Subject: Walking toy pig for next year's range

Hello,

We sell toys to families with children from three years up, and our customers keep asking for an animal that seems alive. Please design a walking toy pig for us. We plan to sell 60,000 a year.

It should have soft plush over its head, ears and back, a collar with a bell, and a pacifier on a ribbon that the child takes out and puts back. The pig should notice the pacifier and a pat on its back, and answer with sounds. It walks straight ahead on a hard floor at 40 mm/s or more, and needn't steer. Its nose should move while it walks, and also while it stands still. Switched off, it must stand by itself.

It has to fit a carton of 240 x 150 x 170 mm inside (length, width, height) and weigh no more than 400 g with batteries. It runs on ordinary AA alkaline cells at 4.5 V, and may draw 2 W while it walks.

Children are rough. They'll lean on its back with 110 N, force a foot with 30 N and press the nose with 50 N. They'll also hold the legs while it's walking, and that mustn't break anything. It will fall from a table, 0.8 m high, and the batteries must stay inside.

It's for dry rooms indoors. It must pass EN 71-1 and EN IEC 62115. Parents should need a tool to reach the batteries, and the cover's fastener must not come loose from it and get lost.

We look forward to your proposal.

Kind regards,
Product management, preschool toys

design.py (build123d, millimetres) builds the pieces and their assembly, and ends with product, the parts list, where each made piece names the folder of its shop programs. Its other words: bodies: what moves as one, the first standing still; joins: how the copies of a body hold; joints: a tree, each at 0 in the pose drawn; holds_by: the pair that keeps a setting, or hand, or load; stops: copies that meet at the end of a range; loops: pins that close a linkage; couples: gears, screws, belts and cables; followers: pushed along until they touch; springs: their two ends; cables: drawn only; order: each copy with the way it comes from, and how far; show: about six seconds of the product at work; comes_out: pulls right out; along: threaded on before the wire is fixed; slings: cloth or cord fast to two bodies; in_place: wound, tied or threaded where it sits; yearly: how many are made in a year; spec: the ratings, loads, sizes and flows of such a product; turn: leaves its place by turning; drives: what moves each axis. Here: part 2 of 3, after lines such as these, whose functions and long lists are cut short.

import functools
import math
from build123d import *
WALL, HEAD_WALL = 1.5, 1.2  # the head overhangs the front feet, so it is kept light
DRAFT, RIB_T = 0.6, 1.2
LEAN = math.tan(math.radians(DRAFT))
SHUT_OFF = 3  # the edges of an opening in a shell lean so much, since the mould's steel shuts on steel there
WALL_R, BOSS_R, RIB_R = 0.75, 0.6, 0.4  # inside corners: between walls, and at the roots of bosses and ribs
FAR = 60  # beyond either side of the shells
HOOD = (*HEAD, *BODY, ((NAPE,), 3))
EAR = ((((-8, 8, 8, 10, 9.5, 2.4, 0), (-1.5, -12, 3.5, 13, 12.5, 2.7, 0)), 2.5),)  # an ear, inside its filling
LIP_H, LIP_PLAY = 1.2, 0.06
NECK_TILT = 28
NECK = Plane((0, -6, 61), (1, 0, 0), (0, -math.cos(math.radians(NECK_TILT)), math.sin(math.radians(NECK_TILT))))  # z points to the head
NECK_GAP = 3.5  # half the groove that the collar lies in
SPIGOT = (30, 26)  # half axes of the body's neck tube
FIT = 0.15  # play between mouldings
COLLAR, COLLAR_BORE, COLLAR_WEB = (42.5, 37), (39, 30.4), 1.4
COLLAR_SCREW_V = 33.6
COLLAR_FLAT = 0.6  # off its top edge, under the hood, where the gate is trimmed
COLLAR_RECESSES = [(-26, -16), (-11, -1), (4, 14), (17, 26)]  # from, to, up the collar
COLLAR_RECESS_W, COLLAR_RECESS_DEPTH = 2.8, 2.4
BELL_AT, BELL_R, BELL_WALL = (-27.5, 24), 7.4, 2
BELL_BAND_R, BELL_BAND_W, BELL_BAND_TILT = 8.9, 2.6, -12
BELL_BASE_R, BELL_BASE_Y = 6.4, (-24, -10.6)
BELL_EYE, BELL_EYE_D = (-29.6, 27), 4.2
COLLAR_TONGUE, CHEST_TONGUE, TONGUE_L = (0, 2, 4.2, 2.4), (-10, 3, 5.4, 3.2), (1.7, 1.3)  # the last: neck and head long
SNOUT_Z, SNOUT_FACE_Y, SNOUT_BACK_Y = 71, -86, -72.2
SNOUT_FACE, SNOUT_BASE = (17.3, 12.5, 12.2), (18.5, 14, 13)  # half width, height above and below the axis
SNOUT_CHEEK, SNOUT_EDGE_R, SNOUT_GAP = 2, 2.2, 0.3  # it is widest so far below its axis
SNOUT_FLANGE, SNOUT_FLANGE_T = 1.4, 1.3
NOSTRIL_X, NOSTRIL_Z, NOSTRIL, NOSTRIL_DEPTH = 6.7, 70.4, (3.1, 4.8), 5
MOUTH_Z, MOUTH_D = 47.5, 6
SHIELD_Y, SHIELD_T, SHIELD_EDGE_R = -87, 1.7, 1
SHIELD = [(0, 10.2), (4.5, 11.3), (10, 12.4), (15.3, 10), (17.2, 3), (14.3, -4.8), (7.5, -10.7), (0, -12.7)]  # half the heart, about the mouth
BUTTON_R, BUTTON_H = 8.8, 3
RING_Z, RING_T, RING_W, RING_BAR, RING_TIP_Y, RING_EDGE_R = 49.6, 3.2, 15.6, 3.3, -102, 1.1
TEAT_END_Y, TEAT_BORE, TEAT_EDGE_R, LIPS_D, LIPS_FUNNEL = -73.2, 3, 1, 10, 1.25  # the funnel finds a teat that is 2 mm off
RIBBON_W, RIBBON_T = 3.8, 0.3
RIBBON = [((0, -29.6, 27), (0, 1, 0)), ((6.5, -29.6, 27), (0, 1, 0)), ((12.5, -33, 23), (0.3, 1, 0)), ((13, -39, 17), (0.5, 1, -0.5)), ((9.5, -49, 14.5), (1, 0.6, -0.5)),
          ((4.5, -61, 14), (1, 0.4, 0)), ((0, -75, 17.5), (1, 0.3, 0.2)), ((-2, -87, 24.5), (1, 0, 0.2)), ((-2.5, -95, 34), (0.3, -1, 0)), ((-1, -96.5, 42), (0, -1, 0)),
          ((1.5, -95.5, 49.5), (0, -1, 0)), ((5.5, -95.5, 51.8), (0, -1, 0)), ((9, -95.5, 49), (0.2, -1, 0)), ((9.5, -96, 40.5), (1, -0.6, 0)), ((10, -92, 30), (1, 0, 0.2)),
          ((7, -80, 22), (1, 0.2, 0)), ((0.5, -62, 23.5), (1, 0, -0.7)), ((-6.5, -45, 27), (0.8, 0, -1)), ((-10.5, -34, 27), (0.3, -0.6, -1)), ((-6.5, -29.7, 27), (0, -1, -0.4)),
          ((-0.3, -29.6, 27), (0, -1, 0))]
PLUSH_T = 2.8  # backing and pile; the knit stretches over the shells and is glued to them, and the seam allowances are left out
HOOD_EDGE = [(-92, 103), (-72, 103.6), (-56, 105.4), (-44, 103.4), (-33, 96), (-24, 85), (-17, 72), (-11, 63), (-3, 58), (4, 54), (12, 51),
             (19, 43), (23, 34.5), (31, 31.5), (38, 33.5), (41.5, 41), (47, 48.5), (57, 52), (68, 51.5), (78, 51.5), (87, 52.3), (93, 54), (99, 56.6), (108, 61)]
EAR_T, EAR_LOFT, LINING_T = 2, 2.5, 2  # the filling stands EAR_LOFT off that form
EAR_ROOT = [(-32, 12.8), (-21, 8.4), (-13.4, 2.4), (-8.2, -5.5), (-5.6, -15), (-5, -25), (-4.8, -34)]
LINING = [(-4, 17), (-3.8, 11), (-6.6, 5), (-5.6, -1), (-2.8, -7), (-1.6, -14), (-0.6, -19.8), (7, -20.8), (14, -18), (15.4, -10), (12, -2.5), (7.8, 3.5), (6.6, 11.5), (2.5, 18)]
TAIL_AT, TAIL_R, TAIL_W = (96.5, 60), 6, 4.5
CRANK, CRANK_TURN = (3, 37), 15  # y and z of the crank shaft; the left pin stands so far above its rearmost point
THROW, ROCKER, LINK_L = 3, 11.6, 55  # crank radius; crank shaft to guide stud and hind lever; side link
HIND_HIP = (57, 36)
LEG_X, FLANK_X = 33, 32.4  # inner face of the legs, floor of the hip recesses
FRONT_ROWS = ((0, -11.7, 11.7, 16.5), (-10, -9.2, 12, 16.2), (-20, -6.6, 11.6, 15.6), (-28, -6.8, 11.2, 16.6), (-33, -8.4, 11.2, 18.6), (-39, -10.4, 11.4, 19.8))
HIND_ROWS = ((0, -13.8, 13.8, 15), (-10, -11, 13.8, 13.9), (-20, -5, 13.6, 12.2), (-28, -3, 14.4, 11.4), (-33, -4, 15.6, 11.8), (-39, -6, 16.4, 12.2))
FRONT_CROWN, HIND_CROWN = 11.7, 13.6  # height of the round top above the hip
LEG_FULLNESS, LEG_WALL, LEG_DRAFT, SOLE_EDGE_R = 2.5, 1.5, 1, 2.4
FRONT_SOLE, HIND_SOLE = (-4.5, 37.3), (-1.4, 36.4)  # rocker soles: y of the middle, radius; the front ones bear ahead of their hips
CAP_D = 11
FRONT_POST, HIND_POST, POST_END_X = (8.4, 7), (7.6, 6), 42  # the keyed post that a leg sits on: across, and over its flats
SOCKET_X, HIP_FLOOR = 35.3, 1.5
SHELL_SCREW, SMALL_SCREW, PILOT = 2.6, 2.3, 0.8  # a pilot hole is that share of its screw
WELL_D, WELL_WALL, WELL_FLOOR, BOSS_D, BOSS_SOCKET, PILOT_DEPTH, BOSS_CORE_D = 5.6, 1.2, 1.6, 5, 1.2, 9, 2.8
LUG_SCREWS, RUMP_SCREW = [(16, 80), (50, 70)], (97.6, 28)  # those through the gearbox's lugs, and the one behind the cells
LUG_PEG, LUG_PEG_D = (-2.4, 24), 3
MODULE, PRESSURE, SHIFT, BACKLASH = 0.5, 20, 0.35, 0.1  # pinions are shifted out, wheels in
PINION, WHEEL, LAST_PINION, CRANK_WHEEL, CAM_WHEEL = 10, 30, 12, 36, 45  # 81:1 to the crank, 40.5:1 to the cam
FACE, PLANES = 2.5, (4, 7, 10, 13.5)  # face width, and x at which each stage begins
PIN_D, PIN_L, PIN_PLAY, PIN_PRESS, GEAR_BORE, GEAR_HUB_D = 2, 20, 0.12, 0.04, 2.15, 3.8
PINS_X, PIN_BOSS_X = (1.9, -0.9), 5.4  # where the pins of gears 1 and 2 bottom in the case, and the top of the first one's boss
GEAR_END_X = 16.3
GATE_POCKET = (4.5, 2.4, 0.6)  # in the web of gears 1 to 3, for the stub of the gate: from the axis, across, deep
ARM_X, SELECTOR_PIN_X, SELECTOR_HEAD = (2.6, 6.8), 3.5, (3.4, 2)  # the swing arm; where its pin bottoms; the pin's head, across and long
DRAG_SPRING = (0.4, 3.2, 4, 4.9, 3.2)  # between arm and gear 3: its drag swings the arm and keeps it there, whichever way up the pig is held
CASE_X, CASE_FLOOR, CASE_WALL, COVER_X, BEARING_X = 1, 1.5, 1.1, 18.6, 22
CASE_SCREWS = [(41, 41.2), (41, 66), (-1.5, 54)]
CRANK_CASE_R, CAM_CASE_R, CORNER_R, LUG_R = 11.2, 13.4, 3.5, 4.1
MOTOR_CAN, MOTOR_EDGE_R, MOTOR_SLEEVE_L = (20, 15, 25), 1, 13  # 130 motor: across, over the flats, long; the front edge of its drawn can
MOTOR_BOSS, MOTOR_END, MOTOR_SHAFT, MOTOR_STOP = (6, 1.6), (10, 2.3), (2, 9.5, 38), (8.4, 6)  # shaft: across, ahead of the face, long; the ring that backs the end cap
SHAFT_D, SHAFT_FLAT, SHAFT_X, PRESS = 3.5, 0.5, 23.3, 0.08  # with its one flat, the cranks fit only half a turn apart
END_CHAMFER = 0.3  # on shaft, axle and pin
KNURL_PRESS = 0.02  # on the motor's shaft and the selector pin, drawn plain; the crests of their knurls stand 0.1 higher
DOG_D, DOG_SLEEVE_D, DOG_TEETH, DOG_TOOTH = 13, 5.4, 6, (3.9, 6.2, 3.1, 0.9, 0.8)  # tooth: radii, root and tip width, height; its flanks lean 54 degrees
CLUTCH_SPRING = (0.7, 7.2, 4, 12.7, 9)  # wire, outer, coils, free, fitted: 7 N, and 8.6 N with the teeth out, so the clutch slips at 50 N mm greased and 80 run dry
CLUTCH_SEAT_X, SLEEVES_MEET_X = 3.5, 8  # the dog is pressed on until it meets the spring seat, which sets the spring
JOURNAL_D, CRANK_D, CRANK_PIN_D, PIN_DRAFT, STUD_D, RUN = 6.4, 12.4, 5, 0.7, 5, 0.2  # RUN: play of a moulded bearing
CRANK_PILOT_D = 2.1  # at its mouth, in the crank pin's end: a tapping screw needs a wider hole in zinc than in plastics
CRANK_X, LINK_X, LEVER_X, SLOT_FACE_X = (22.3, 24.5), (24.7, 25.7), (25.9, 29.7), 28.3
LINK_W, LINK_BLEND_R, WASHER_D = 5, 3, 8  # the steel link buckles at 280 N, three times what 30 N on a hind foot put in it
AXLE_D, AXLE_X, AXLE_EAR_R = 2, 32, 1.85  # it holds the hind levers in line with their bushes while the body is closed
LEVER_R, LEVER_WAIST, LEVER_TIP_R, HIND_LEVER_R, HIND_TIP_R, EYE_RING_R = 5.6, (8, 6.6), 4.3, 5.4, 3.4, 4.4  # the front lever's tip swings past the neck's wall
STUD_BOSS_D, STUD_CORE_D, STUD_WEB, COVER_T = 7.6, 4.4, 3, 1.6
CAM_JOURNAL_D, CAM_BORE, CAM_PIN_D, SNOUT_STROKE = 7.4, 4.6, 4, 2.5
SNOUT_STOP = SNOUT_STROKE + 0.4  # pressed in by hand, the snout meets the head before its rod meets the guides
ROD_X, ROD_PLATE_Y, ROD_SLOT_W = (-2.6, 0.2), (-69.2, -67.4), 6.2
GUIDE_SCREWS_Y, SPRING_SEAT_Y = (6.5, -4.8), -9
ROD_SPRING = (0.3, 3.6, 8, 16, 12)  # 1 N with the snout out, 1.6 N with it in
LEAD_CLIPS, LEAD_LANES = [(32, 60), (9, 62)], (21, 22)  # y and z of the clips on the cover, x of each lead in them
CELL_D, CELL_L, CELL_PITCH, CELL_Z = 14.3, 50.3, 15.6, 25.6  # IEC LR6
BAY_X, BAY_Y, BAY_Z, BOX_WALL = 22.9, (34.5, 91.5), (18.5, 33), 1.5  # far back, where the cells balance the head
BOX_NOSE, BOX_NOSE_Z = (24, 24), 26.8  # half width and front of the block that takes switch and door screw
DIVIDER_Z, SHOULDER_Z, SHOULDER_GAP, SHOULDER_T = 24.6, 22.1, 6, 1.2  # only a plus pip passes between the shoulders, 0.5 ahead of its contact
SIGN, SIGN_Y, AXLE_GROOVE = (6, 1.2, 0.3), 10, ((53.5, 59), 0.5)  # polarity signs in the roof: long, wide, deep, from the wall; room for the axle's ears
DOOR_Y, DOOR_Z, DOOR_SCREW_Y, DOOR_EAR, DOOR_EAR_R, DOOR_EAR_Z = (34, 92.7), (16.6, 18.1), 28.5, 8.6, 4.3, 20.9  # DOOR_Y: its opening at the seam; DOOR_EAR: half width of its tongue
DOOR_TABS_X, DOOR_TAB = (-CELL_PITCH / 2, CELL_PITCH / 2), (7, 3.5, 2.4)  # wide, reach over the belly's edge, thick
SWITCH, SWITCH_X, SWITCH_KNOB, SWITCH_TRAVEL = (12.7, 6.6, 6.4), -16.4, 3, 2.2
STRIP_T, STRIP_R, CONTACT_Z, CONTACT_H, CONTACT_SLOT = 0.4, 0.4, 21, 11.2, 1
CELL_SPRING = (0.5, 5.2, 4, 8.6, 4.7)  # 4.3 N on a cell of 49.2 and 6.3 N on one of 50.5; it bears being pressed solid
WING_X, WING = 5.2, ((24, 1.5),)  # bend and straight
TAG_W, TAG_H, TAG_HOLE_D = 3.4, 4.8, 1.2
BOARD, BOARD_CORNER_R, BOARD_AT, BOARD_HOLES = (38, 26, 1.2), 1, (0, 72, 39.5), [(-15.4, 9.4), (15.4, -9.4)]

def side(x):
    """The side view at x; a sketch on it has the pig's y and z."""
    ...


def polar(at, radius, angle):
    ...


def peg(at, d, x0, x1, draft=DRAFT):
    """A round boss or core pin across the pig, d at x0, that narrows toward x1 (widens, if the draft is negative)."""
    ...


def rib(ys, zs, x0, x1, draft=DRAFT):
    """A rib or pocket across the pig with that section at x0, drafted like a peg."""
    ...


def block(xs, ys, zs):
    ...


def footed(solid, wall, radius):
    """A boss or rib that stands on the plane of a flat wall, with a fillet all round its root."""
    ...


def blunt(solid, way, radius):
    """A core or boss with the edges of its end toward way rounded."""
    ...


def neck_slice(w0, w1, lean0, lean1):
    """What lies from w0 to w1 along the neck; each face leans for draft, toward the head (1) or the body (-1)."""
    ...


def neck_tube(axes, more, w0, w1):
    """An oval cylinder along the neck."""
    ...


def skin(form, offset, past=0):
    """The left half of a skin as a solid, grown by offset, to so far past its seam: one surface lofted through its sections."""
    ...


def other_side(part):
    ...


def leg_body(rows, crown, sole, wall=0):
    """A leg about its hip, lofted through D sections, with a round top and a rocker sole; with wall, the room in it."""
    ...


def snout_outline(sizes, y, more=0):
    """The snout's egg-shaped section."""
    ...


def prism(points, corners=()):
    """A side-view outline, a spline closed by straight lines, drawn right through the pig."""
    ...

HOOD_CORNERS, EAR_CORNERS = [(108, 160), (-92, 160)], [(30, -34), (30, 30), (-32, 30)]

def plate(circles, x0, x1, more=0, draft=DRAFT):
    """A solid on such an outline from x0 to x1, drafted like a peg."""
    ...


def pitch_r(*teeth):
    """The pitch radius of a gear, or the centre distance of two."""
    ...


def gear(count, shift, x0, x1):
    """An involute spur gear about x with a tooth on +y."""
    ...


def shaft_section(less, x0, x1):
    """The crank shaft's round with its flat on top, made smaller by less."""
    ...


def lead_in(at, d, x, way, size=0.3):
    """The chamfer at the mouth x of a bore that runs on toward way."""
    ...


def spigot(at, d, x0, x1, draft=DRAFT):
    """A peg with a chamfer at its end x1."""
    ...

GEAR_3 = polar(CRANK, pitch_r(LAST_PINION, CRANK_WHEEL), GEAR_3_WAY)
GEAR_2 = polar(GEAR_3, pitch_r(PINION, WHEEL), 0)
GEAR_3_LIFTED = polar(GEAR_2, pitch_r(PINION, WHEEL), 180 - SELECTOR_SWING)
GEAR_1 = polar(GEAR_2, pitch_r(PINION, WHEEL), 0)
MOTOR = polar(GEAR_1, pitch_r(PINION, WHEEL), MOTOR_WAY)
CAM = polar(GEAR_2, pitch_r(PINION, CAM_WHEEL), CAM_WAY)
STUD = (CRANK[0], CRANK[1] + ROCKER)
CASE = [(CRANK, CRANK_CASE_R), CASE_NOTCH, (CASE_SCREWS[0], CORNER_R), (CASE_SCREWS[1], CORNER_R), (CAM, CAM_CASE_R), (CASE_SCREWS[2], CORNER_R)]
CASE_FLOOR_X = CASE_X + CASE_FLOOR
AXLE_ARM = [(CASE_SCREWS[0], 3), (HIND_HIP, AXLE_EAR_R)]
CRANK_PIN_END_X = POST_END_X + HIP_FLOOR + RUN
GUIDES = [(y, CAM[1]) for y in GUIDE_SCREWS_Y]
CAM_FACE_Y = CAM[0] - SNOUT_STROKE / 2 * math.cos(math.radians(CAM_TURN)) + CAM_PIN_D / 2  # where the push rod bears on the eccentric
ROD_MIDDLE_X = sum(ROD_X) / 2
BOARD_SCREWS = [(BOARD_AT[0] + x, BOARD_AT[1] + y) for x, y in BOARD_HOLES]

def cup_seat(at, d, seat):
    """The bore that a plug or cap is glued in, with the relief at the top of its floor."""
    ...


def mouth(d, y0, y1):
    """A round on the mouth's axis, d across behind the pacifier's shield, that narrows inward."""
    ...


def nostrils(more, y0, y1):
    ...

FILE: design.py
def make_snout():
    boss = Plane((0, ROD_PLATE_Y[0], SNOUT_Z), z_dir=(0, -1, 0))
    reach, inside = ROD_PLATE_Y[0] - SNOUT_FACE_Y, Plane((0, SNOUT_FACE_Y + WALL, 0), z_dir=(0, 1, 0))
    with BuildPart() as snout:
        add(Solid.make_loft([snout_outline(SNOUT_FACE, SNOUT_FACE_Y), snout_outline(SNOUT_BASE, SNOUT_BACK_Y)], True))
        fillet(snout.faces().sort_by(Axis.Y)[0].edges(), SNOUT_EDGE_R)
        add(Solid.extrude(Face(snout_outline(SNOUT_BASE, SNOUT_BACK_Y, SNOUT_FLANGE)), (0, SNOUT_FLANGE_T, 0)))
        fillet(snout.faces().filter_by(Axis.Y).sort_by(Axis.Y)[1].inner_wires()[0].edges(), RIB_R)
        room = Solid.make_loft([snout_outline(SNOUT_FACE, SNOUT_FACE_Y + WALL, -HEAD_WALL), snout_outline(SNOUT_BASE, SNOUT_BACK_Y + 2, -HEAD_WALL + 0.2)], True)
        add(blunt(room, (0, -1, 0), WALL_R), mode=Mode.SUBTRACT)
        add([footed(blunt(cup, (0, 1, 0), BOSS_R + HEAD_WALL), inside, BOSS_R) for cup in nostrils(1.2, SNOUT_FACE_Y + 1, SNOUT_FACE_Y + NOSTRIL_DEPTH + 1.3)])
        add(footed(Solid.make_cone(2.3, 2.5, reach - 1, boss), inside, RIB_R))
        add([blunt(core, (0, 1, 0), BOSS_R) for core in nostrils(0, SNOUT_FACE_Y - 0.5, SNOUT_FACE_Y + NOSTRIL_DEPTH)], mode=Mode.SUBTRACT)
        fillet([e for w in snout.faces().filter_by(Axis.Y).sort_by(Axis.Y)[0].inner_wires() for e in w.edges()], 0.6)
        add(Solid.make_cone(PILOT * SMALL_SCREW / 2 + 0.05, PILOT * SMALL_SCREW / 2 - 0.08, reach - WALL - 1, boss), mode=Mode.SUBTRACT)
    return snout.part


def ring_opening(z0, z1):
    """The finger hole of the pacifier's ring."""
    r = RING_W / 2 - RING_BAR
    with BuildPart() as opening:
        with BuildSketch(Plane.XY.offset(z0)):
            with BuildLine():
                y, root = RING_TIP_Y + RING_W / 2, SHIELD_Y - BUTTON_H - 0.5
                Polyline((-r, y), (-r, root), (r, root), (r, y))
                ThreePointArc((r, y), (0, y - r), (-r, y))
            make_face()
        extrude(amount=z1 - z0, dir=(0, 0, 1), taper=-1)
    return opening.part


def pacifier_ring():
    """The ring before its finger hole: it thins toward its tip, and its outer edges are round."""
    root, lean = SHIELD_Y + 0.5, LEAN * (SHIELD_Y - RING_TIP_Y)
    with BuildPart() as ring:
        with BuildSketch(Plane.XY.offset(RING_Z)):
            with BuildLine():
                y = RING_TIP_Y + RING_W / 2
                Polyline((-RING_W / 2, y), (-RING_W / 2 - 0.1, root), (RING_W / 2 + 0.1, root), (RING_W / 2, y))
                ThreePointArc((RING_W / 2, y), (0, RING_TIP_Y), (-RING_W / 2, y))
            make_face()
        extrude(amount=RING_T, both=True)
        with BuildSketch(Plane.YZ):
            Polygon(*((y, RING_Z + z) for y, z in ((root, -RING_T / 2), (root, RING_T / 2), (RING_TIP_Y - 1, RING_T / 2 - lean), (RING_TIP_Y - 1, lean - RING_T / 2))), align=None)
        extrude(amount=RING_W, both=True, mode=Mode.INTERSECT)
        fillet([e for e in ring.edges() if e.bounding_box().size.Y > 1], RING_EDGE_R)
    return ring.part


def make_pacifier():
    back = Plane((0, SHIELD_Y + SHIELD_T, MOUTH_Z), (1, 0, 0), (0, -1, 0))
    with BuildPart() as pacifier:
        with BuildSketch(back):
            with BuildLine():
                Spline(*SHIELD, tangents=((1, 0), (-1, 0)))
                mirror(about=Plane.YZ)
            make_face()
        extrude(amount=SHIELD_T, dir=(0, -1, 0))
        fillet(pacifier.faces().sort_by(Axis.Y)[0].edges(), SHIELD_EDGE_R)
        with BuildSketch(back.offset(SHIELD_T)):
            Circle(BUTTON_R)
        extrude(amount=BUTTON_H, taper=5)
        fillet(pacifier.faces().sort_by(Axis.Y)[0].edges(), 1.8)
        add(pacifier_ring())
        add(ring_opening(RING_Z - RING_T / 2 - 0.2, RING_Z + RING_T), mode=Mode.SUBTRACT)
        with BuildSketch(back):
            Circle(BUTTON_R - 1.7)
            Circle(LIPS_D / 2 - 0.1, mode=Mode.SUBTRACT)
        extrude(amount=BUTTON_H - 0.2, mode=Mode.SUBTRACT)
        add(mouth(MOUTH_D - RUN, SHIELD_Y, TEAT_END_Y))
        fillet(pacifier.faces().sort_by(Axis.Y)[-1].edges(), TEAT_EDGE_R)
        add(Solid.make_cone(TEAT_BORE / 2 - 0.15, TEAT_BORE / 2, TEAT_END_Y - SHIELD_Y + 1, Plane((0, SHIELD_Y - 1, MOUTH_Z), z_dir=(0, 1, 0))), mode=Mode.SUBTRACT)
    return pacifier.part


def make_ribbon():
    """A loop whose ends are sealed together inside the bell."""
    steps = list(range(len(RIBBON)))
    path, edge = (Edge.make_spline([Vector(p) + Vector(way).normalized() * k for p, way in RIBBON], parameters=steps).geom_adaptor() for k in (0, 1))
    cuts = []
    for i in range(4 * steps[-1] + 1):
        along, wide = Vector(path.DN(i / 4, 1).Coord()).normalized(), Vector(edge.Value(i / 4).Coord()) - Vector(path.Value(i / 4).Coord())
        cuts.append(Wire.make_rect(RIBBON_W, RIBBON_T, Plane(path.Value(i / 4).Coord(), wide - along * wide.dot(along), along)))
    return Solid.make_loft(cuts).fuse(Pos(0, *BELL_EYE) * Box(2, RIBBON_W + 0.3, 3 * RIBBON_T).solid())


# ================================================================ collar and bell
COLLAR_SCREWS = [tuple(NECK.from_local_coords((0, v, 0)))[1:] for v in (-COLLAR_SCREW_V, COLLAR_SCREW_V)]
COLLAR_FLOOR_X, COLLAR_THREAD_L = 2.4, 7
COLLAR_TOP = NECK.from_local_coords((0, COLLAR[1], NECK_GAP - FIT))


def bell_tongue(sizes, root, more=0):
    """A T under the collar or the chest that the bell's halves close round; its neck reaches root above the collar's rim."""
    (w, neck, head, half), (neck_l, head_l), v = sizes, TONGUE_L, -COLLAR[1]
    return [NECK * block((0, half + more), (v - neck_l - 0.2, v + root), (w - neck / 2 - more, w + neck / 2 + more)),
            NECK * block((0, half + more), (v - neck_l - head_l - more, v - neck_l + more), (w - head / 2 - more, w + head / 2 + more))]


def bell_pockets(more):
    return [*bell_tongue(COLLAR_TONGUE, 0.6, more), *bell_tongue(CHEST_TONGUE, 0.6, more)]


def collar_recesses():
    pockets = [NECK * rib(vs, (-COLLAR_RECESS_W / 2, COLLAR_RECESS_W / 2), 22, FAR, -DRAFT) for vs in COLLAR_RECESSES]
    return [p - neck_tube(COLLAR, -COLLAR_RECESS_DEPTH, -10, 10) for p in pockets]


def collar_wells(floor, more):
    """Notches in the rim for the heads of its two screws."""
    return [plate([(at, 2.3), (polar(at, 6, way - NECK_TILT), 2.3)], floor - more, FAR, more, -DRAFT) for at, way in zip(COLLAR_SCREWS, (270, 90))]


def collar_half(floor, hole):
    face = NECK_GAP - FIT
    with BuildPart() as half:
        add(neck_tube(COLLAR, 0, -10, 10) & neck_slice(-face, face, -1, 1))
        add(neck_tube(COLLAR_BORE, 0, -10, 10), mode=Mode.SUBTRACT)
        add((neck_tube(COLLAR, -1, -10, 10) - neck_tube(SPIGOT, FIT, -11, 11)) & neck_slice(-COLLAR_WEB / 2, COLLAR_WEB / 2, -1, 1))
        add(block((-FAR, 0), (-100, 100), (0, 150)), mode=Mode.SUBTRACT)
        add(bell_tongue(COLLAR_TONGUE, 0.6))
        add([*collar_recesses(), *collar_wells(floor, 0), rib((-FAR, FAR), (COLLAR_TOP.Z - COLLAR_FLAT, 150), 0, FAR, -DRAFT)], mode=Mode.SUBTRACT)
        add([peg(at, hole, -1, floor + 1, 0) for at in COLLAR_SCREWS], mode=Mode.SUBTRACT)
    return half.part


def make_collar_left():
    return collar_half(COLLAR_FLOOR_X, SMALL_SCREW + 0.3)


def make_collar_right():
    return other_side(collar_half(COLLAR_THREAD_L, PILOT * SMALL_SCREW))


def bell_room(more=0):
    """The bell's hollow, a little short of the collar."""
    ball = Pos(0, *BELL_AT) * Solid.make_sphere(BELL_R - BELL_WALL + more, Plane.YZ)
    stem = Solid.make_cylinder(3.2 + more, 6.5 + more, Plane((0, BELL_AT[0] + 1, BELL_AT[1] - 2.2), (-1, 0, 0), (0, 1, 0)))
    return ball.fuse(stem) - neck_tube(COLLAR, TONGUE_L[0] - FIT - more, -20, 20)


def bell_slit():
    return rib((BELL_AT[0] - 30, BELL_AT[0] - 3), (BELL_AT[1] - 1.6, BELL_AT[1] - 0.2), -1, 3.6, SHUT_OFF)


def bell_lip(inset, x0, x1, more=0):
    """The step in the seam, under the ball."""
    return peg(BELL_AT, 2 * (BELL_R - inset), x0, x1, 0) & block((-5, 5), (-FAR, BELL_AT[0] + 1 + more), (0, BELL_AT[1] - 2.6 + more))


def bell_half():
    """A ball with a band round it, on a stem that lies against collar and chest."""
    with BuildPart() as bell:
        add(Pos(0, *BELL_AT) * Solid.make_sphere(BELL_R, Plane.XY.rotated((0, 0, 180))))
        add(Pos(0, *BELL_AT) * Rot(BELL_BAND_TILT, 0, 180) * Solid.make_torus(BELL_BAND_R - BELL_BAND_W / 2, BELL_BAND_W / 2))
        add(Solid.make_cylinder(BELL_BASE_R, BELL_BASE_Y[1] - BELL_BASE_Y[0], Plane((0, BELL_BASE_Y[0], BELL_AT[1]), (-1, 0, 0), (0, 1, 0))))
        add(block((-FAR, 0), (-100, 100), (0, 150)), mode=Mode.SUBTRACT)
        add(neck_tube(COLLAR, FIT, -20, 20), mode=Mode.SUBTRACT)
        add([bell_room(), peg(BELL_EYE, BELL_EYE_D, 1.2, 12, -SHUT_OFF), bell_slit(), *bell_pockets(0.1)], mode=Mode.SUBTRACT)
    return bell.part


def make_bell_left():
    with BuildPart() as bell:
        add(bell_half())
        add(bell_lip(BELL_WALL / 2 - LIP_PLAY, -1, LIP_H, FIT), mode=Mode.SUBTRACT)
    return bell.part


def make_bell_right():
    with BuildPart() as bell:
        add(bell_half())
        add(bell_lip(BELL_WALL / 2, FIT - LIP_H, 0) - bell_lip(BELL_WALL - 0.08, -2, 1, 1))
    return other_side(bell.part)


# ================================================================ plush
def panel(form, offset, thickness, outline):
    """Plush stretched over a skin and trimmed to a side-view outline."""
    with BuildPart() as cloth:
        add(skin(form, offset + thickness))
        add(skin(form, offset), mode=Mode.SUBTRACT)
        add(outline, mode=Mode.INTERSECT)
    return cloth.part


def make_hood_left():
    return panel(HOOD, 0, PLUSH_T, prism(HOOD_EDGE, HOOD_CORNERS))


def make_hood_right():
    return other_side(make_hood_left())


def make_ear_panel_a():
    """The left ear's front and the right ear's back."""
    return panel(EAR, EAR_LOFT, EAR_T, prism(EAR_ROOT, EAR_CORNERS))


def make_ear_panel_b():
    return other_side(make_ear_panel_a())


def make_ear_filling():
    """The fibre that keeps an ear plump and upright."""
    with BuildPart() as filling:
        add(skin(EAR, EAR_LOFT))
        add(prism(EAR_ROOT, EAR_CORNERS), mode=Mode.INTERSECT)
        mirror(about=Plane.YZ)
    return filling.part


def make_ear_lining_left():
    return panel(EAR, EAR_LOFT + EAR_T, LINING_T, prism(LINING))


def make_ear_lining_right():
    return other_side(make_ear_lining_left())


def make_tail():
    """A flat curl that is sewn into the hood's seam."""
    with BuildPart() as tail:
        with BuildSketch():
            with BuildLine():
                start = Line((0, 0), (TAIL_R + 3, 0))
                JernArc(start @ 1, start % 1, TAIL_R, 215)
            trace(line_width=TAIL_W)
        extrude(amount=PLUSH_T)
    return tail.part


# ================================================================ legs, drawn about the hip with x = 0 on the inner face
HIP_FLOOR_X = POST_END_X + HIP_FLOOR - LEG_X


def post_key(post, more, x0, x1):
    """The two flats by which a lever turns its leg."""
    d, flats = post
    return peg((0, 0), d + more, x0, x1) & rib((-flats / 2 - more / 2, flats / 2 + more / 2), (-5, 5), x0, x1)


def leg(rows, crown, sole, post, hole):
    socket, floor = SOCKET_X - LEG_X, POST_END_X - LEG_X
    with BuildPart() as room:
        add(leg_body(rows, crown, sole, LEG_WALL))
        add([peg((0, 0), post[0] + 2.8, socket, 25, -LEG_DRAFT), peg((0, 0), CAP_D + 2.4, floor, 25, -LEG_DRAFT)], mode=Mode.SUBTRACT)
    with BuildPart() as shell:
        add(leg_body(rows, crown, sole))
        add(room.part, mode=Mode.SUBTRACT)
        add([post_key(post, 0.12, LEVER_X[1] - LEG_X, floor), lead_in((0, 0), post[0], socket, 1), peg((0, 0), hole, 0, 25, 0), cup_seat((0, 0), CAP_D, HIP_FLOOR_X)], mode=Mode.SUBTRACT)
    return shell.part


def make_front_leg_left():
    """The crank pin runs through it, and a washer-head screw in the pin's end keeps leg and lever on. Pulled outward, it leans on the flank with its crown."""
    return leg(FRONT_ROWS, FRONT_CROWN, FRONT_SOLE, FRONT_POST, CRANK_PIN_D - 0.1)


def make_front_leg_right():
    return other_side(make_front_leg_left())


def make_hind_leg_left():
    return leg(HIND_ROWS, HIND_CROWN, HIND_SOLE, HIND_POST, SHELL_SCREW + 0.3)


def make_hind_leg_right():
    return other_side(make_hind_leg_left())


def hip_cap(rows, crown, sole):
    with BuildPart() as cap:
        add(peg((0, 0), CAP_D - 0.12, HIP_FLOOR_X, 25))
        add(leg_body(rows, crown, sole), mode=Mode.INTERSECT)
        add(peg((0, 0), CAP_D - 2.2, HIP_FLOOR_X - 1, 25) & leg_body(rows, crown, sole, LEG_WALL), mode=Mode.SUBTRACT)
    return cap.part


def make_front_cap():
    return hip_cap(FRONT_ROWS, FRONT_CROWN, FRONT_SOLE)


def make_hind_cap():
    return hip_cap(HIND_ROWS, HIND_CROWN, HIND_SOLE)


# ================================================================ linkage, drawn for the left side about each pivot
ORIGIN = (0, 0)


def make_crank():
    """Die cast, since its pin bears a child who leans on the pig; it is pressed on until the shaft bottoms."""
    with BuildPart() as crank:
        with BuildSketch(side(CRANK_X[0])):
            Circle(CRANK_D / 2)
        extrude(amount=CRANK_X[1] - CRANK_X[0])
        add([spigot(ORIGIN, JOURNAL_D, CRANK_X[0], COVER_X, 0), spigot((THROW, 0), CRANK_PIN_D, CRANK_X[1], CRANK_PIN_END_X, PIN_DRAFT)])
        fillet(crank.faces().filter_by(Axis.X).filter_by_position(Axis.X, CRANK_X[1] - 0.01, CRANK_X[1] + 0.01)[0].inner_wires()[0].edges(), 0.3)
        add([shaft_section(PRESS, COVER_X, SHAFT_X), lead_in(ORIGIN, SHAFT_D - PRESS, COVER_X, 1),
             peg((THROW, 0), CRANK_PILOT_D, CRANK_PIN_END_X, CRANK_PIN_END_X - 5.8, 1)], mode=Mode.SUBTRACT)
    return crank.part


def make_side_link():
    """Stamped from steel strip, since it pushes as well as pulls."""
    with BuildPart() as link:
        with BuildSketch(side(LINK_X[0])) as outline:
            with Locations((LINK_L / 2, 0)):
                Rectangle(LINK_L, LINK_W)
            with Locations((0, 0), (LINK_L, 0)):
                Circle(EYE_RING_R)
            fillet([v for v in outline.vertices() if abs(v.Y) > 1], LINK_BLEND_R)
            with Locations((0, 0), (LINK_L, 0)):
                Circle((CRANK_PIN_D + RUN) / 2, mode=Mode.SUBTRACT)
        extrude(amount=LINK_X[1] - LINK_X[0])
    return link.part


def lever_post(post):
    """The post that passes through the flank: round where it runs, and keyed where the leg sits."""
    d, across = post
    flats = block((SOCKET_X - 0.1, FAR), (-5, 5), (-5, 5)) - rib((-across / 2, across / 2), (-6, 6), LEVER_X[1], FAR)
    return peg(ORIGIN, d, LEVER_X[1], POST_END_X).cut(*flats.solids())

def make_front_lever():
    """It rides on the crank pin, and its slot slides over the guide stud, under a screw whose head lies in the recess."""
    waist, recess = ((0, LEVER_WAIST[0]), LEVER_WAIST[1]), WASHER_D / 2 + RUN
    with BuildPart() as lever:
        add(plate([(ORIGIN, LEVER_R), waist, ((0, ROCKER + THROW + 0.2), LEVER_TIP_R), waist], *LEVER_X, draft=0))
        add([plate([((0, ROCKER - THROW), recess), ((0, 2 * ROCKER), recess)], SLOT_FACE_X, LEVER_X[1], draft=0),
             block((SLOT_FACE_X, FAR), (-8, 8), (ROCKER, FAR))], mode=Mode.SUBTRACT)
        add(lever_post(FRONT_POST))
        chamfer(lever.faces().sort_by(Axis.X)[-1].edges(), 0.3)
        with BuildSketch(side(LEVER_X[0])):
            with Locations((0, ROCKER)):
                SlotCenterToCenter(2 * THROW + 0.4, STUD_D + RUN, 90)
        extrude(amount=LEVER_X[1] - LEVER_X[0], mode=Mode.SUBTRACT)
        add([peg(ORIGIN, CRANK_PIN_D + RUN, CRANK_X[1], FAR, PIN_DRAFT), lead_in(ORIGIN, CRANK_PIN_D + RUN, LEVER_X[0], 1)], mode=Mode.SUBTRACT)
    return lever.part


def make_hind_lever():
    """It hangs on the axle and rocks in the flank's bush; a washer-head screw keeps the side link on its pin."""
    with BuildPart() as lever:
        add(plate([(ORIGIN, HIND_LEVER_R), ((0, ROCKER), HIND_TIP_R)], *LEVER_X, draft=0))
        add([lever_post(HIND_POST), peg((0, ROCKER), CRANK_PIN_D, LEVER_X[0], LINK_X[0] - RUN, 0.5)])
        chamfer(lever.faces().sort_by(Axis.X)[0].edges(), 0.2)
        chamfer(lever.faces().sort_by(Axis.X)[-1].edges(), 0.5)
        add([peg(ORIGIN, AXLE_D + 2 * RUN, LEVER_X[0], AXLE_X + 0.5, 0.5), lead_in(ORIGIN, AXLE_D + 2 * RUN, LEVER_X[0], 1, 0.8), peg((0, ROCKER), PILOT * SMALL_SCREW, 0, FAR, 0),
             peg(ORIGIN, PILOT * SHELL_SCREW, POST_END_X, AXLE_X + 2, 0), lead_in(ORIGIN, PILOT * SHELL_SCREW, POST_END_X, -1)], mode=Mode.SUBTRACT)
    return lever.part


def make_hind_axle():
    with BuildPart() as axle:
        with BuildSketch(side(-AXLE_X)):
            Circle(AXLE_D / 2)
        extrude(amount=2 * AXLE_X)
        chamfer(axle.edges().filter_by(GeomType.CIRCLE), END_CHAMFER)
    return axle.part


# ================================================================ gearbox
def motor_can(more, x0, x1, draft=0):
    """The outline of a 130 motor."""
    across, flats = MOTOR_CAN[0] + 2 * more, MOTOR_CAN[1] / 2 + more
    return peg(MOTOR, across, x0, x1, draft) & rib((MOTOR[0] - flats, MOTOR[0] + flats), (MOTOR[1] - across, MOTOR[1] + across), x0, x1, draft)


def selector_slot(r, x0, x1, draft=0):
    """What a round of radius r sweeps on the swing arm."""
    return plate([(GEAR_3, r), (GEAR_3_LIFTED, r)], x0, x1, 0, draft)


def guide_stud(hand, root):
    """A boss from x = root out to the front lever, and on it the stud that the lever's slot slides over."""
    shoulder = hand * (LEVER_X[0] - RUN)
    return [peg(STUD, STUD_BOSS_D, root, shoulder), spigot(STUD, STUD_D, shoulder, hand * (SLOT_FACE_X + RUN), 0.5),
            rib((CRANK[0] - STUD_WEB / 2, CRANK[0] + STUD_WEB / 2), (CRANK[1], STUD[1]), root, hand * BEARING_X)]


def stud_core(hand, root, more=0):
    return peg(STUD, STUD_CORE_D + more, root, hand * (LEVER_X[0] - RUN - 2 + more))


def stud_holes(hand, root):
    """The hollow of the boss, and the pilot hole of the screw that keeps the lever on."""
    return [stud_core(hand, root), peg(STUD, PILOT * SMALL_SCREW, hand * BEARING_X, hand * FAR, 0)]


def lead_clip(at):
    """A fork on the cover that keeps the mouth switch's two leads away from the linkage."""
    y, z = at
    fork = rib((y - 1.25, y + 1.25), (z - 1.8, z + 1.8), COVER_X + COVER_T, LEAD_LANES[-1] + 1.2)
    return fork - rib((y - 3, y + 3), (z - 0.5, z + 0.5), LEAD_LANES[0] - 0.5, FAR, -0.5)


def axle_hole(mouth_x):
    return [peg(HIND_HIP, AXLE_D + 0.1, 0, FAR, 0), lead_in(HIND_HIP, AXLE_D + 0.1, mouth_x, -1)]


def make_gearbox_case():
    boss_x, sleeve_x, seat_d, arm_r = COVER_X - 1.1, CASE_X - MOTOR_SLEEVE_L, PIN_D - PIN_PRESS, GEAR_HUB_D / 2 + PIN_PLAY / 2
    lugs = [[(LUG_SCREWS[0], LUG_R), ((CAM[0], CAM[1] + 7), 6)], [(LUG_SCREWS[1], LUG_R), ((38, 62), 6)], [(LUG_PEG, 3), ((1, 31), 5)], [((-6, CAM[1]), 5), ((7, CAM[1] - 1), 7)], AXLE_ARM]
    floor, back, more = side(CASE_FLOOR_X), side(CASE_X).reverse(), LEAN * (COVER_X - CASE_X)
    tub, (stud_boss, *stud) = plate(CASE, CASE_X, COVER_X, more), guide_stud(-1, CASE_X)
    with BuildPart() as case:
        add(tub)
        add([plate(lug, CASE_X, CASE_FLOOR_X, draft=0) for lug in lugs])
        # the lowest lug's rest in the body leaves no room for a fillet
        fillet([e for e in case.edges().filter_by_position(Axis.X, CASE_FLOOR_X - 0.01, CASE_FLOOR_X + 0.01) if tub.distance_to(e @ 0.5) < 0.01 and e.center().Z > CRANK[1]], WALL_R)
        add(footed(motor_can(1.5, CASE_X, sleeve_x, DRAFT), back, BOSS_R) & plate(CASE, CASE_X, sleeve_x - 1, more, 0))
        add([*(footed(boss, back, BOSS_R) for boss in (peg(CRANK, 12.2, CASE_X, -BEARING_X), stud_boss, peg(GEAR_2, 4.4, CASE_X, PINS_X[1] - 1))), *stud])
        # guides of the push rod; the front one seats its spring
        add([peg(at, 9, CASE_X, ROD_X[1] + 0.1, 0) for at in GUIDES])
        add([peg(GUIDES[0], ROD_SLOT_W - RUN, CASE_X, ROD_X[0] - RUN), peg(GUIDES[1], ROD_SLOT_W - RUN, CASE_X, ROD_X[0] - RUN),
             rib((SPRING_SEAT_Y - 1, GUIDES[1][0]), (CAM[1] - 2.95, CAM[1] + 2.95), CASE_X, ROD_X[0] - RUN)])
        add(block((-5, CASE_X), (SPRING_SEAT_Y - 3, SPRING_SEAT_Y), (CAM[1] - 1.95, CAM[1] + 1.95)), mode=Mode.SUBTRACT)
        add(blunt(plate(CASE, COVER_X, CASE_FLOOR_X, -CASE_WALL), (-1, 0, 0), WALL_R), mode=Mode.SUBTRACT)
        add([footed(boss, floor, BOSS_R) for boss in (peg(GEAR_1, 4.2, CASE_FLOOR_X, PIN_BOSS_X), *(peg(at, 5.2, CASE_FLOOR_X, boss_x) for at in CASE_SCREWS))])
        # the swing arm's two stops
        add([rib((y - 1.5, y + 1.5), sorted((z + way * arm_r, z + way * (arm_r + 1.5))), CASE_FLOOR_X, PIN_BOSS_X) for (y, z), way in ((GEAR_3, -1), (GEAR_3_LIFTED, 1))])
        add([blunt(motor_can(FIT / 2, CASE_X, sleeve_x, -DRAFT), (1, 0, 0), WALL_R), peg(MOTOR, MOTOR_BOSS[0] + 0.12, 0, 5, 0), peg(CAM, CAM_JOURNAL_D + RUN, 0, 5, 0),
             blunt(peg(CRANK, 9.2, CASE_FLOOR_X, -COVER_X), (-1, 0, 0), BOSS_R), peg(CRANK, JOURNAL_D + RUN, 0, -FAR, 0), *stud_holes(-1, CASE_FLOOR_X),
             *(peg(at, seat_d, x, PIN_BOSS_X, 0) for at, x in zip((GEAR_1, GEAR_2), PINS_X)), *(peg(at, PILOT * SMALL_SCREW, -5, 3, 0) for at in GUIDES),
             *(peg(at, PILOT * SMALL_SCREW + 0.1, boss_x, CASE_FLOOR_X + 0.5, 0.5) for at in CASE_SCREWS),
             *(peg(at, BOSS_D + FIT, 0, 5, 0) for at in LUG_SCREWS), peg(LUG_PEG, LUG_PEG_D + FIT, 0, CASE_FLOOR_X, 0), *axle_hole(CASE_FLOOR_X)], mode=Mode.SUBTRACT)
        add([motor_can(0.7, sleeve_x, sleeve_x + 0.7, 45), lead_in(CRANK, JOURNAL_D + RUN, -BEARING_X, 1), lead_in(CAM, CAM_JOURNAL_D + RUN, CASE_FLOOR_X, -1, 0.25),
             lead_in(GEAR_1, seat_d, PIN_BOSS_X, -1), lead_in(GEAR_2, seat_d, CASE_FLOOR_X, -1),
             *(lead_in(at, BOSS_D + FIT, CASE_X, 1) for at in LUG_SCREWS), lead_in(LUG_PEG, LUG_PEG_D + FIT, CASE_X, 1)], mode=Mode.SUBTRACT)
    return case.part


def make_gearbox_cover():
    """Its seats have funnels, which take the three pins and steady them."""
    outside, lip, mouth_x = COVER_X + COVER_T, COVER_X - 1.1, GEAR_END_X + RUN
    seat_d, slot_r, pins = PIN_D + PIN_PLAY, (SELECTOR_HEAD[0] + PIN_PLAY) / 2, list(zip((GEAR_1, GEAR_2), PINS_X))
    with BuildPart() as cover:
        add(plate(CASE, COVER_X, lip, -CASE_WALL - 0.1, 5))
        add(plate(CASE, COVER_X, lip, -CASE_WALL - 1.2, -5), mode=Mode.SUBTRACT)
        add([plate(CASE, COVER_X, outside, draft=0), plate(AXLE_ARM, COVER_X, outside, draft=0), *(peg(at, 4.2, COVER_X, lip, 0) for at in CASE_SCREWS)])
        add([*(peg(at, 4.8, COVER_X, mouth_x) for at, _ in pins), selector_slot(slot_r + 1.3, COVER_X, mouth_x, DRAFT), peg(GEAR_1, 4.4, outside, PINS_X[0] + PIN_L + 1.2)])
        add([spigot(CAM, CAM_BORE - RUN, COVER_X, PLANES[2], 0.5), peg(CAM, CAM_JOURNAL_D, COVER_X, mouth_x, 0)])
        add([peg(CRANK, JOURNAL_D + 3.2, outside, BEARING_X), *guide_stud(1, outside), *(lead_clip(at) for at in LEAD_CLIPS)])
        add([peg(CRANK, JOURNAL_D + RUN, 0, FAR, 0), *stud_holes(1, COVER_X), *(peg(at, seat_d, x + PIN_L + RUN, 0, 0) for at, x in pins), selector_slot(slot_r, mouth_x, COVER_X),
             peg(CAM, 2.2, outside, PLANES[2] + 1.2), *(peg(at, SMALL_SCREW + 0.3, 0, FAR, 0) for at in CASE_SCREWS), *axle_hole(outside)], mode=Mode.SUBTRACT)
        add([*(lead_in(at, seat_d, mouth_x, 1, 0.7) for at, _ in pins), selector_slot(slot_r + 0.7, mouth_x, mouth_x + 0.8, 45),
             lead_in(CRANK, JOURNAL_D + RUN, BEARING_X, -1)], mode=Mode.SUBTRACT)
    return cover.part


def make_motor_pinion():
    """It is pressed on until the shaft bottoms in its hub."""
    start, bottom, bore = PLANES[0] - 0.8, CASE_X + MOTOR_SHAFT[1], MOTOR_SHAFT[0] - KNURL_PRESS
    with BuildPart() as pinion:
        add([gear(PINION, SHIFT, start, PLANES[1]), peg(ORIGIN, GEAR_HUB_D, PLANES[1], bottom + 1, 0.5)])
        add([peg(ORIGIN, bore, 0, bottom, 0), lead_in(ORIGIN, bore, start, 1)], mode=Mode.SUBTRACT)
    return pinion.part


def cluster(stage, pinion, end):
    """A wheel in that stage's plane, with its pinion up to x = end. Both its ends run on thrust faces, so its gate is sunk in the web."""
    (radius, across, deep), x = GATE_POCKET, PLANES[stage]
    return [gear(WHEEL, -SHIFT, x, x + FACE) - peg((radius, 0), across, x, x + deep, 10), gear(pinion, SHIFT, x + FACE, end)]


def make_gear_1():
    """The boss of its pin stands in a recess of the wheel."""
    floor = PIN_BOSS_X + 0.1
    with BuildPart() as wheel:
        add([*cluster(0, PINION, PLANES[2]), peg(ORIGIN, GEAR_HUB_D, PLANES[2], GEAR_END_X)])
        add([peg(ORIGIN, GEAR_BORE, 0, PLANES[2], 0), peg(ORIGIN, GEAR_BORE, PLANES[2], GEAR_END_X, -DRAFT), peg(ORIGIN, 4.8, floor, 0, -2), lead_in(ORIGIN, GEAR_BORE, floor, 1)], mode=Mode.SUBTRACT)
    return wheel.part


def make_gear_2():
    """Its long pinion drives gear 3 and the cam wheel."""
    with BuildPart() as wheel:
        add(cluster(1, PINION, GEAR_END_X))
        add([peg(ORIGIN, GEAR_BORE, 0, FAR, 0), lead_in(ORIGIN, GEAR_BORE, PLANES[1], 1)], mode=Mode.SUBTRACT)
    return wheel.part


def make_gear_3():
    with BuildPart() as wheel:
        add(cluster(2, LAST_PINION, GEAR_END_X))
        add([peg(ORIGIN, GEAR_BORE, 0, FAR, 0), lead_in(ORIGIN, GEAR_BORE, GEAR_END_X, -1, 0.2)], mode=Mode.SUBTRACT)
    return wheel.part


def make_swing_arm():
    """It pivots on the pin of gear 2 and carries that of gear 3; the drag spring's thrust stays within arm and pin."""
    reach, seat_d = pitch_r(PINION, WHEEL), PIN_D - KNURL_PRESS
    with BuildPart() as arm:
        with BuildSketch(side(ARM_X[0])):
            with Locations((-reach / 2, 0)):
                Rectangle(reach, 1.8)
            with Locations((0, 0), (-reach, 0)):
                Circle(GEAR_HUB_D / 2)
        extrude(amount=ARM_X[1] - ARM_X[0])
        add([peg(ORIGIN, PIN_D + 0.1, 0, FAR, 0), lead_in(ORIGIN, PIN_D + 0.1, ARM_X[0], 1),
             peg((-reach, 0), seat_d, SELECTOR_PIN_X, FAR, 0), lead_in((-reach, 0), seat_d, ARM_X[1], -1, 0.2)], mode=Mode.SUBTRACT)
    return arm.part


def make_selector_pin():
    """Cold headed; the head takes the drag spring's thrust, and rides in the cover's slot."""
    (head, high), long, c = SELECTOR_HEAD, GEAR_END_X - SELECTOR_PIN_X, END_CHAMFER
    return turned((0, 0), (PIN_D / 2 - c, 0), (PIN_D / 2, c), (PIN_D / 2, long), (head / 2, long), (head / 2, long + high - c), (head / 2 - c, long + high), (0, long + high))


def clutch_teeth(more):
    """Face teeth with sloped flanks, which ride out of their pockets when the legs are held."""
    inner, outer, root, tip, high = DOG_TOOTH
    x = PLANES[3] + FACE
    section = [(x, inner - 3 * more, root / 2 + more), (x, inner - 3 * more, -root / 2 - more), (x - high - more, inner - 3 * more, -tip / 2 - more / 3), (x - high - more, inner - 3 * more, tip / 2 + more / 3)]
    tooth = Solid.extrude(Face(Wire.make_polygon(section)), (0, outer - inner + 6 * more, 0))
    return [tooth.rotate(Axis.X, 360 * k / DOG_TEETH) for k in range(DOG_TEETH)]


def make_crank_wheel():
    with BuildPart() as wheel:
        add([gear(CRANK_WHEEL, -SHIFT, PLANES[3], PLANES[3] + FACE), peg(ORIGIN, CLUTCH_SPRING[1] + 0.3, PLANES[3], CLUTCH_SEAT_X + CLUTCH_SPRING[4], 0)])
        add([peg(ORIGIN, DOG_SLEEVE_D + RUN, 0, FAR, 0), lead_in(ORIGIN, DOG_SLEEVE_D + RUN, PLANES[3] + FACE, -1), *clutch_teeth(0.03)], mode=Mode.SUBTRACT)
    return wheel.part


def make_clutch_dog():
    """Keyed by the shaft's flat; the spring's thrust goes through its hub into the left crank."""
    x = PLANES[3] + FACE
    with BuildPart() as dog:
        with BuildSketch(side(x)):
            Circle(DOG_D / 2)
        extrude(amount=COVER_X - 0.3 - x)
        add([peg(ORIGIN, DOG_SLEEVE_D, x, SLEEVES_MEET_X, 0.5), peg(ORIGIN, DOG_SLEEVE_D, x, COVER_X, 0), *clutch_teeth(0)])
        add([shaft_section(PRESS, 0, FAR), lead_in(ORIGIN, SHAFT_D - PRESS, SLEEVES_MEET_X, 1)], mode=Mode.SUBTRACT)
    return dog.part


def make_spring_seat():
    """Its sleeve hands the spring's thrust to the right crank."""
    with BuildPart() as seat:
        with BuildSketch(side(CLUTCH_SEAT_X)):
            Circle(CLUTCH_SPRING[1] / 2 + 0.2)
        extrude(amount=-1.5)
        add([peg(ORIGIN, DOG_SLEEVE_D, CLUTCH_SEAT_X, SLEEVES_MEET_X, 0.5), peg(ORIGIN, JOURNAL_D + 0.4, CLUTCH_SEAT_X, -COVER_X)])
        add([shaft_section(PRESS, -FAR, FAR), peg(ORIGIN, SHAFT_D + 0.8, -COVER_X, CLUTCH_SEAT_X - 3), lead_in(ORIGIN, SHAFT_D - PRESS, SLEEVES_MEET_X, -1)], mode=Mode.SUBTRACT)
    return seat.part


def make_crank_shaft():
    with BuildPart() as shaft:
        with BuildSketch(side(-SHAFT_X)):
            Circle(SHAFT_D / 2)
        extrude(amount=2 * SHAFT_X)
        chamfer(shaft.edges().filter_by(GeomType.CIRCLE), END_CHAMFER)
        add(shaft_section(0, -FAR, FAR), mode=Mode.INTERSECT)
    return shaft.part


def make_cam_wheel():
    """Its journal runs through the case's floor, and the eccentric on the end works the push rod outside."""
    with BuildPart() as wheel:
        add([gear(CAM_WHEEL, -SHIFT, PLANES[3], PLANES[3] + FACE), peg(ORIGIN, CAM_JOURNAL_D + 1.2, GEAR_END_X, CASE_FLOOR_X + RUN)])
        add([peg(ORIGIN, CAM_JOURNAL_D, CASE_FLOOR_X + RUN, CASE_X - 0.2, 0), peg((-SNOUT_STROKE / 2, 0), CAM_PIN_D, CASE_X, ROD_X[0] - RUN, 0)])
        chamfer(wheel.faces().sort_by(Axis.X)[0].edges(), 0.2)
        add([peg(ORIGIN, CAM_BORE, GEAR_END_X, CASE_FLOOR_X, 0.5), lead_in(ORIGIN, CAM_BORE, GEAR_END_X, -1, 0.7)], mode=Mode.SUBTRACT)
    return wheel.part


def make_push_rod():
    """The spring pushes it forward and the eccentric draws it back, so a child can press the snout in at any time."""
    z, (front, back), free = CAM[1], ROD_PLATE_Y, SNOUT_STOP + 0.6
    spring_end = SPRING_SEAT_Y - ROD_SPRING[4]
    r = ROD_SLOT_W / 2
    half = [(CAM_FACE_Y + 2.2, 5.8), (spring_end - 3, 5.8), (spring_end - 9, 2.8)]
    with BuildPart() as rod:
        with BuildSketch(side(ROD_X[0])) as outline:
            Polygon(*((y, z - h) for y, h in half[::-1]), *((y, z + h) for y, h in half), (back + 12, z + 2.8), (back, SNOUT_Z - 3.2), (front + 0.2, SNOUT_Z - 3.2), (front + 0.2, z + 1),
                    (back + 8, z - 2.8), align=None)
            fillet(outline.vertices().group_by(Axis.X)[-1], 2)
            with Locations((CAM_FACE_Y, z)):
                RectangleRounded(CAM_PIN_D + free, CAM_PIN_D + SNOUT_STROKE + 1, 0.8, align=(Align.MAX, Align.CENTER), mode=Mode.SUBTRACT)
            with Locations((GUIDES[0][0] - free / 2 + 0.15, z)):
                SlotCenterToCenter(free + 0.1, ROD_SLOT_W, mode=Mode.SUBTRACT)
            with Locations((GUIDES[1][0] + 0.2, z)):
                Circle(r, mode=Mode.SUBTRACT)
                Rectangle(GUIDES[1][0] + 0.2 - spring_end, ROD_SLOT_W, align=(Align.MAX, Align.CENTER), mode=Mode.SUBTRACT)
        extrude(amount=ROD_X[1] - ROD_X[0])
        add(Solid.make_cone(1.35, 1.1, 3.5, Plane((ROD_MIDDLE_X, spring_end, z), z_dir=(0, 1, 0))))
        add([rib(ROD_PLATE_Y, (z + 3, SNOUT_Z + 3.6), ROD_MIDDLE_X, x) for x in (-3.6, 3.4)])
        add([Solid.make_cylinder(SMALL_SCREW / 2 + 0.1, 4, Plane((0, front - 1, SNOUT_Z), z_dir=(0, 1, 0))),
             block((0, 5), (front - 1, back + 1), (SNOUT_Z - SMALL_SCREW / 2 - 0.1, SNOUT_Z + SMALL_SCREW / 2 + 0.1))], mode=Mode.SUBTRACT)
    return rod.part


def coil(sizes):
    wire, outer, _, _, fitted = sizes
    with BuildPart() as spring:
        with BuildSketch():
            Circle(outer / 2)
            Circle(outer / 2 - wire, mode=Mode.SUBTRACT)
        extrude(amount=fitted)
    return spring.part


def make_clutch_spring():
    return coil(CLUTCH_SPRING)


def make_snout_spring():
    return coil(ROD_SPRING)


def make_drag_spring():
    return coil(DRAG_SPRING)


def make_cell_spring():
    return coil(CELL_SPRING)


# ================================================================ battery box, door, contacts and board
def upright(xs, ys, z0, z1, draft=DRAFT):
    """A wall or pocket with that plan at z0, which narrows toward z1."""
    less = abs(z1 - z0) * math.tan(math.radians(draft))
    return Solid.make_loft([Wire.make_polygon([(xs[0] + e, ys[0] + e, z), (xs[1] - e, ys[0] + e, z), (xs[1] - e, ys[1] - e, z), (xs[0] + e, ys[1] - e, z)]) for z, e in ((z0, 0), (z1, less))], True)


def core(solid, radius=WALL_R):
    """A block that is rounded on its top and down its four corners."""
    return solid.fillet(radius, solid.edges() - solid.faces().sort_by(Axis.Z)[0].edges())


def post(at, d, z0, z1, draft=DRAFT):
    return Solid.make_cone(d / 2, d / 2 - abs(z1 - z0) * math.tan(math.radians(draft)), abs(z1 - z0), Plane((*at, z0), z_dir=(0, 0, z1 - z0)))


FRONT_WALL, REAR_WALL = (BAY_Y[0], 1), (BAY_Y[1], -1)  # y, and the way into the bay
PLUS_POLES = [(-CELL_PITCH, *FRONT_WALL), (0, *REAR_WALL), (CELL_PITCH, *FRONT_WALL)]
MINUS_POLES = [(-CELL_PITCH, *REAR_WALL), (0, *FRONT_WALL), (CELL_PITCH, *REAR_WALL)]
TAGS = [PLUS_POLES[0], MINUS_POLES[-1]]


def box_notches():
    """Room in the rim for the door's tongue and its two tabs."""
    tabs = [block((x - DOOR_TAB[0] / 2 - 0.4, x + DOOR_TAB[0] / 2 + 0.4), (BAY_Y[1] - 0.1, 100), (0, DOOR_EAR_Z)) for x in DOOR_TABS_X]
    return [block((-DOOR_EAR - 0.3, DOOR_EAR + 0.3), (0, BAY_Y[0] + 0.1), (0, DOOR_EAR_Z)), *tabs]


def contact_lip(xs, y, way):
    """A plate that hangs from the roof in front of a contact."""
    return upright(xs, sorted((y + way * CONTACT_SLOT, y + way * (CONTACT_SLOT + SHOULDER_T))), BAY_Z[1] + 0.5, SHOULDER_Z, 0.5)


def polarity_signs():
    long, wide, deep = SIGN
    bars = [(pole, long, wide) for pole in PLUS_POLES + MINUS_POLES] + [(pole, wide, long) for pole in PLUS_POLES]
    return [Pos(x, y + way * SIGN_Y, BAY_Z[1]) * Solid.make_box(a, b, 2 * deep, Plane((-a / 2, -b / 2, -deep))) for (x, y, way), a, b in bars]


def make_battery_box():
    """Three AA cells (IEC LR6) side by side."""
    (front, back), (rim, roof), (nose_x, nose_y) = BAY_Y, BAY_Z, BOX_NOSE
    (wide, deep, high), ceiling, (groove_y, groove) = SWITCH, Plane.XY.offset(roof).reverse(), AXLE_GROOVE
    with BuildPart() as bay:
        add(core(upright((-BAY_X, BAY_X), BAY_Y, roof, rim - 1, -DRAFT)))
        for hand, (_, y, way) in zip((-1, 1), TAGS):
            # a divider runs to the wall between two contacts, and stops short of the twin contact at its other end
            x, far = hand * CELL_PITCH / 2, BAY_Y[way > 0] - way * (CONTACT_SLOT + 0.5)
            add(footed(upright((x - 0.6, x + 0.6), sorted((y - way * 0.5, far)), roof + 0.5, DIVIDER_Z), ceiling, RIB_R), mode=Mode.SUBTRACT)
            # lips keep the contacts on their wall, and reach in to the shoulders on both sides of a plus pole
            gaps = sorted((x - half, x + half) for poles, half in ((PLUS_POLES, SHOULDER_GAP / 2), (MINUS_POLES, WING_X + 0.6)) for x, wall, _ in poles if wall == y)
            ends = [-BAY_X - 1, *(x for gap in gaps for x in gap), BAY_X + 1]
            add([footed(contact_lip(xs, y, way), ceiling, RIB_R) for xs in zip(ends[::2], ends[1::2])], mode=Mode.SUBTRACT)
    with BuildPart() as box:
        add(core(upright((-BAY_X - BOX_WALL, BAY_X + BOX_WALL), (front - BOX_WALL, back + BOX_WALL), roof + BOX_WALL, rim, -DRAFT), BOX_WALL + WALL_R))
        add(upright((-nose_x, nose_x), (nose_y, front - 0.5), BOX_NOSE_Z, rim, -DRAFT))
        fillet([e for e in box.edges(Select.NEW) if e.center().Z > BOX_NOSE_Z - 0.01], WALL_R)
        add(blunt(upright((-FAR, FAR), groove_y, roof + BOX_WALL - groove, roof + 2 * BOX_WALL, -45), (0, 0, -1), WALL_R), mode=Mode.SUBTRACT)
        add([footed(post(at, 5.2, roof + 1, BOARD_AT[2]), Plane.XY.offset(roof + BOX_WALL), RIB_R) for at in BOARD_SCREWS])
        add(bay.part, mode=Mode.SUBTRACT)
        add([block((x - TAG_W / 2 - 0.3, x + TAG_W / 2 + 0.3), sorted((y, y + way * CONTACT_SLOT)), (roof - 1, roof + 2)) for x, y, way in TAGS], mode=Mode.SUBTRACT)
        add(polarity_signs(), mode=Mode.SUBTRACT)
        # the switch's pocket, and three that only core the block
        pocket_y = (DOOR_SCREW_Y - (deep + FIT) / 2, DOOR_SCREW_Y + (deep + FIT) / 2)
        seat, *pockets = [upright(sorted(hand * x for x in xs), pocket_y, rim + high, rim - 1, -DRAFT)
                          for xs in ((SWITCH_X - (wide + FIT) / 2, SWITCH_X + (wide + FIT) / 2), (-DOOR_EAR + 0.2, -3.6)) for hand in (1, -1)]
        add([seat, *map(core, pockets)], mode=Mode.SUBTRACT)
        add([block((SWITCH_X - 5.5, SWITCH_X + 5.5), (DOOR_SCREW_Y - 1.5, DOOR_SCREW_Y + 0.9), (rim, 30)), *box_notches(),
             Pos(0, DOOR_SCREW_Y, rim) * Solid.make_cylinder(1.75, 7.3), *(post(at, PILOT * SMALL_SCREW, BOARD_AT[2], roof + 1, 0.5) for at in BOARD_SCREWS)], mode=Mode.SUBTRACT)
    return box.part
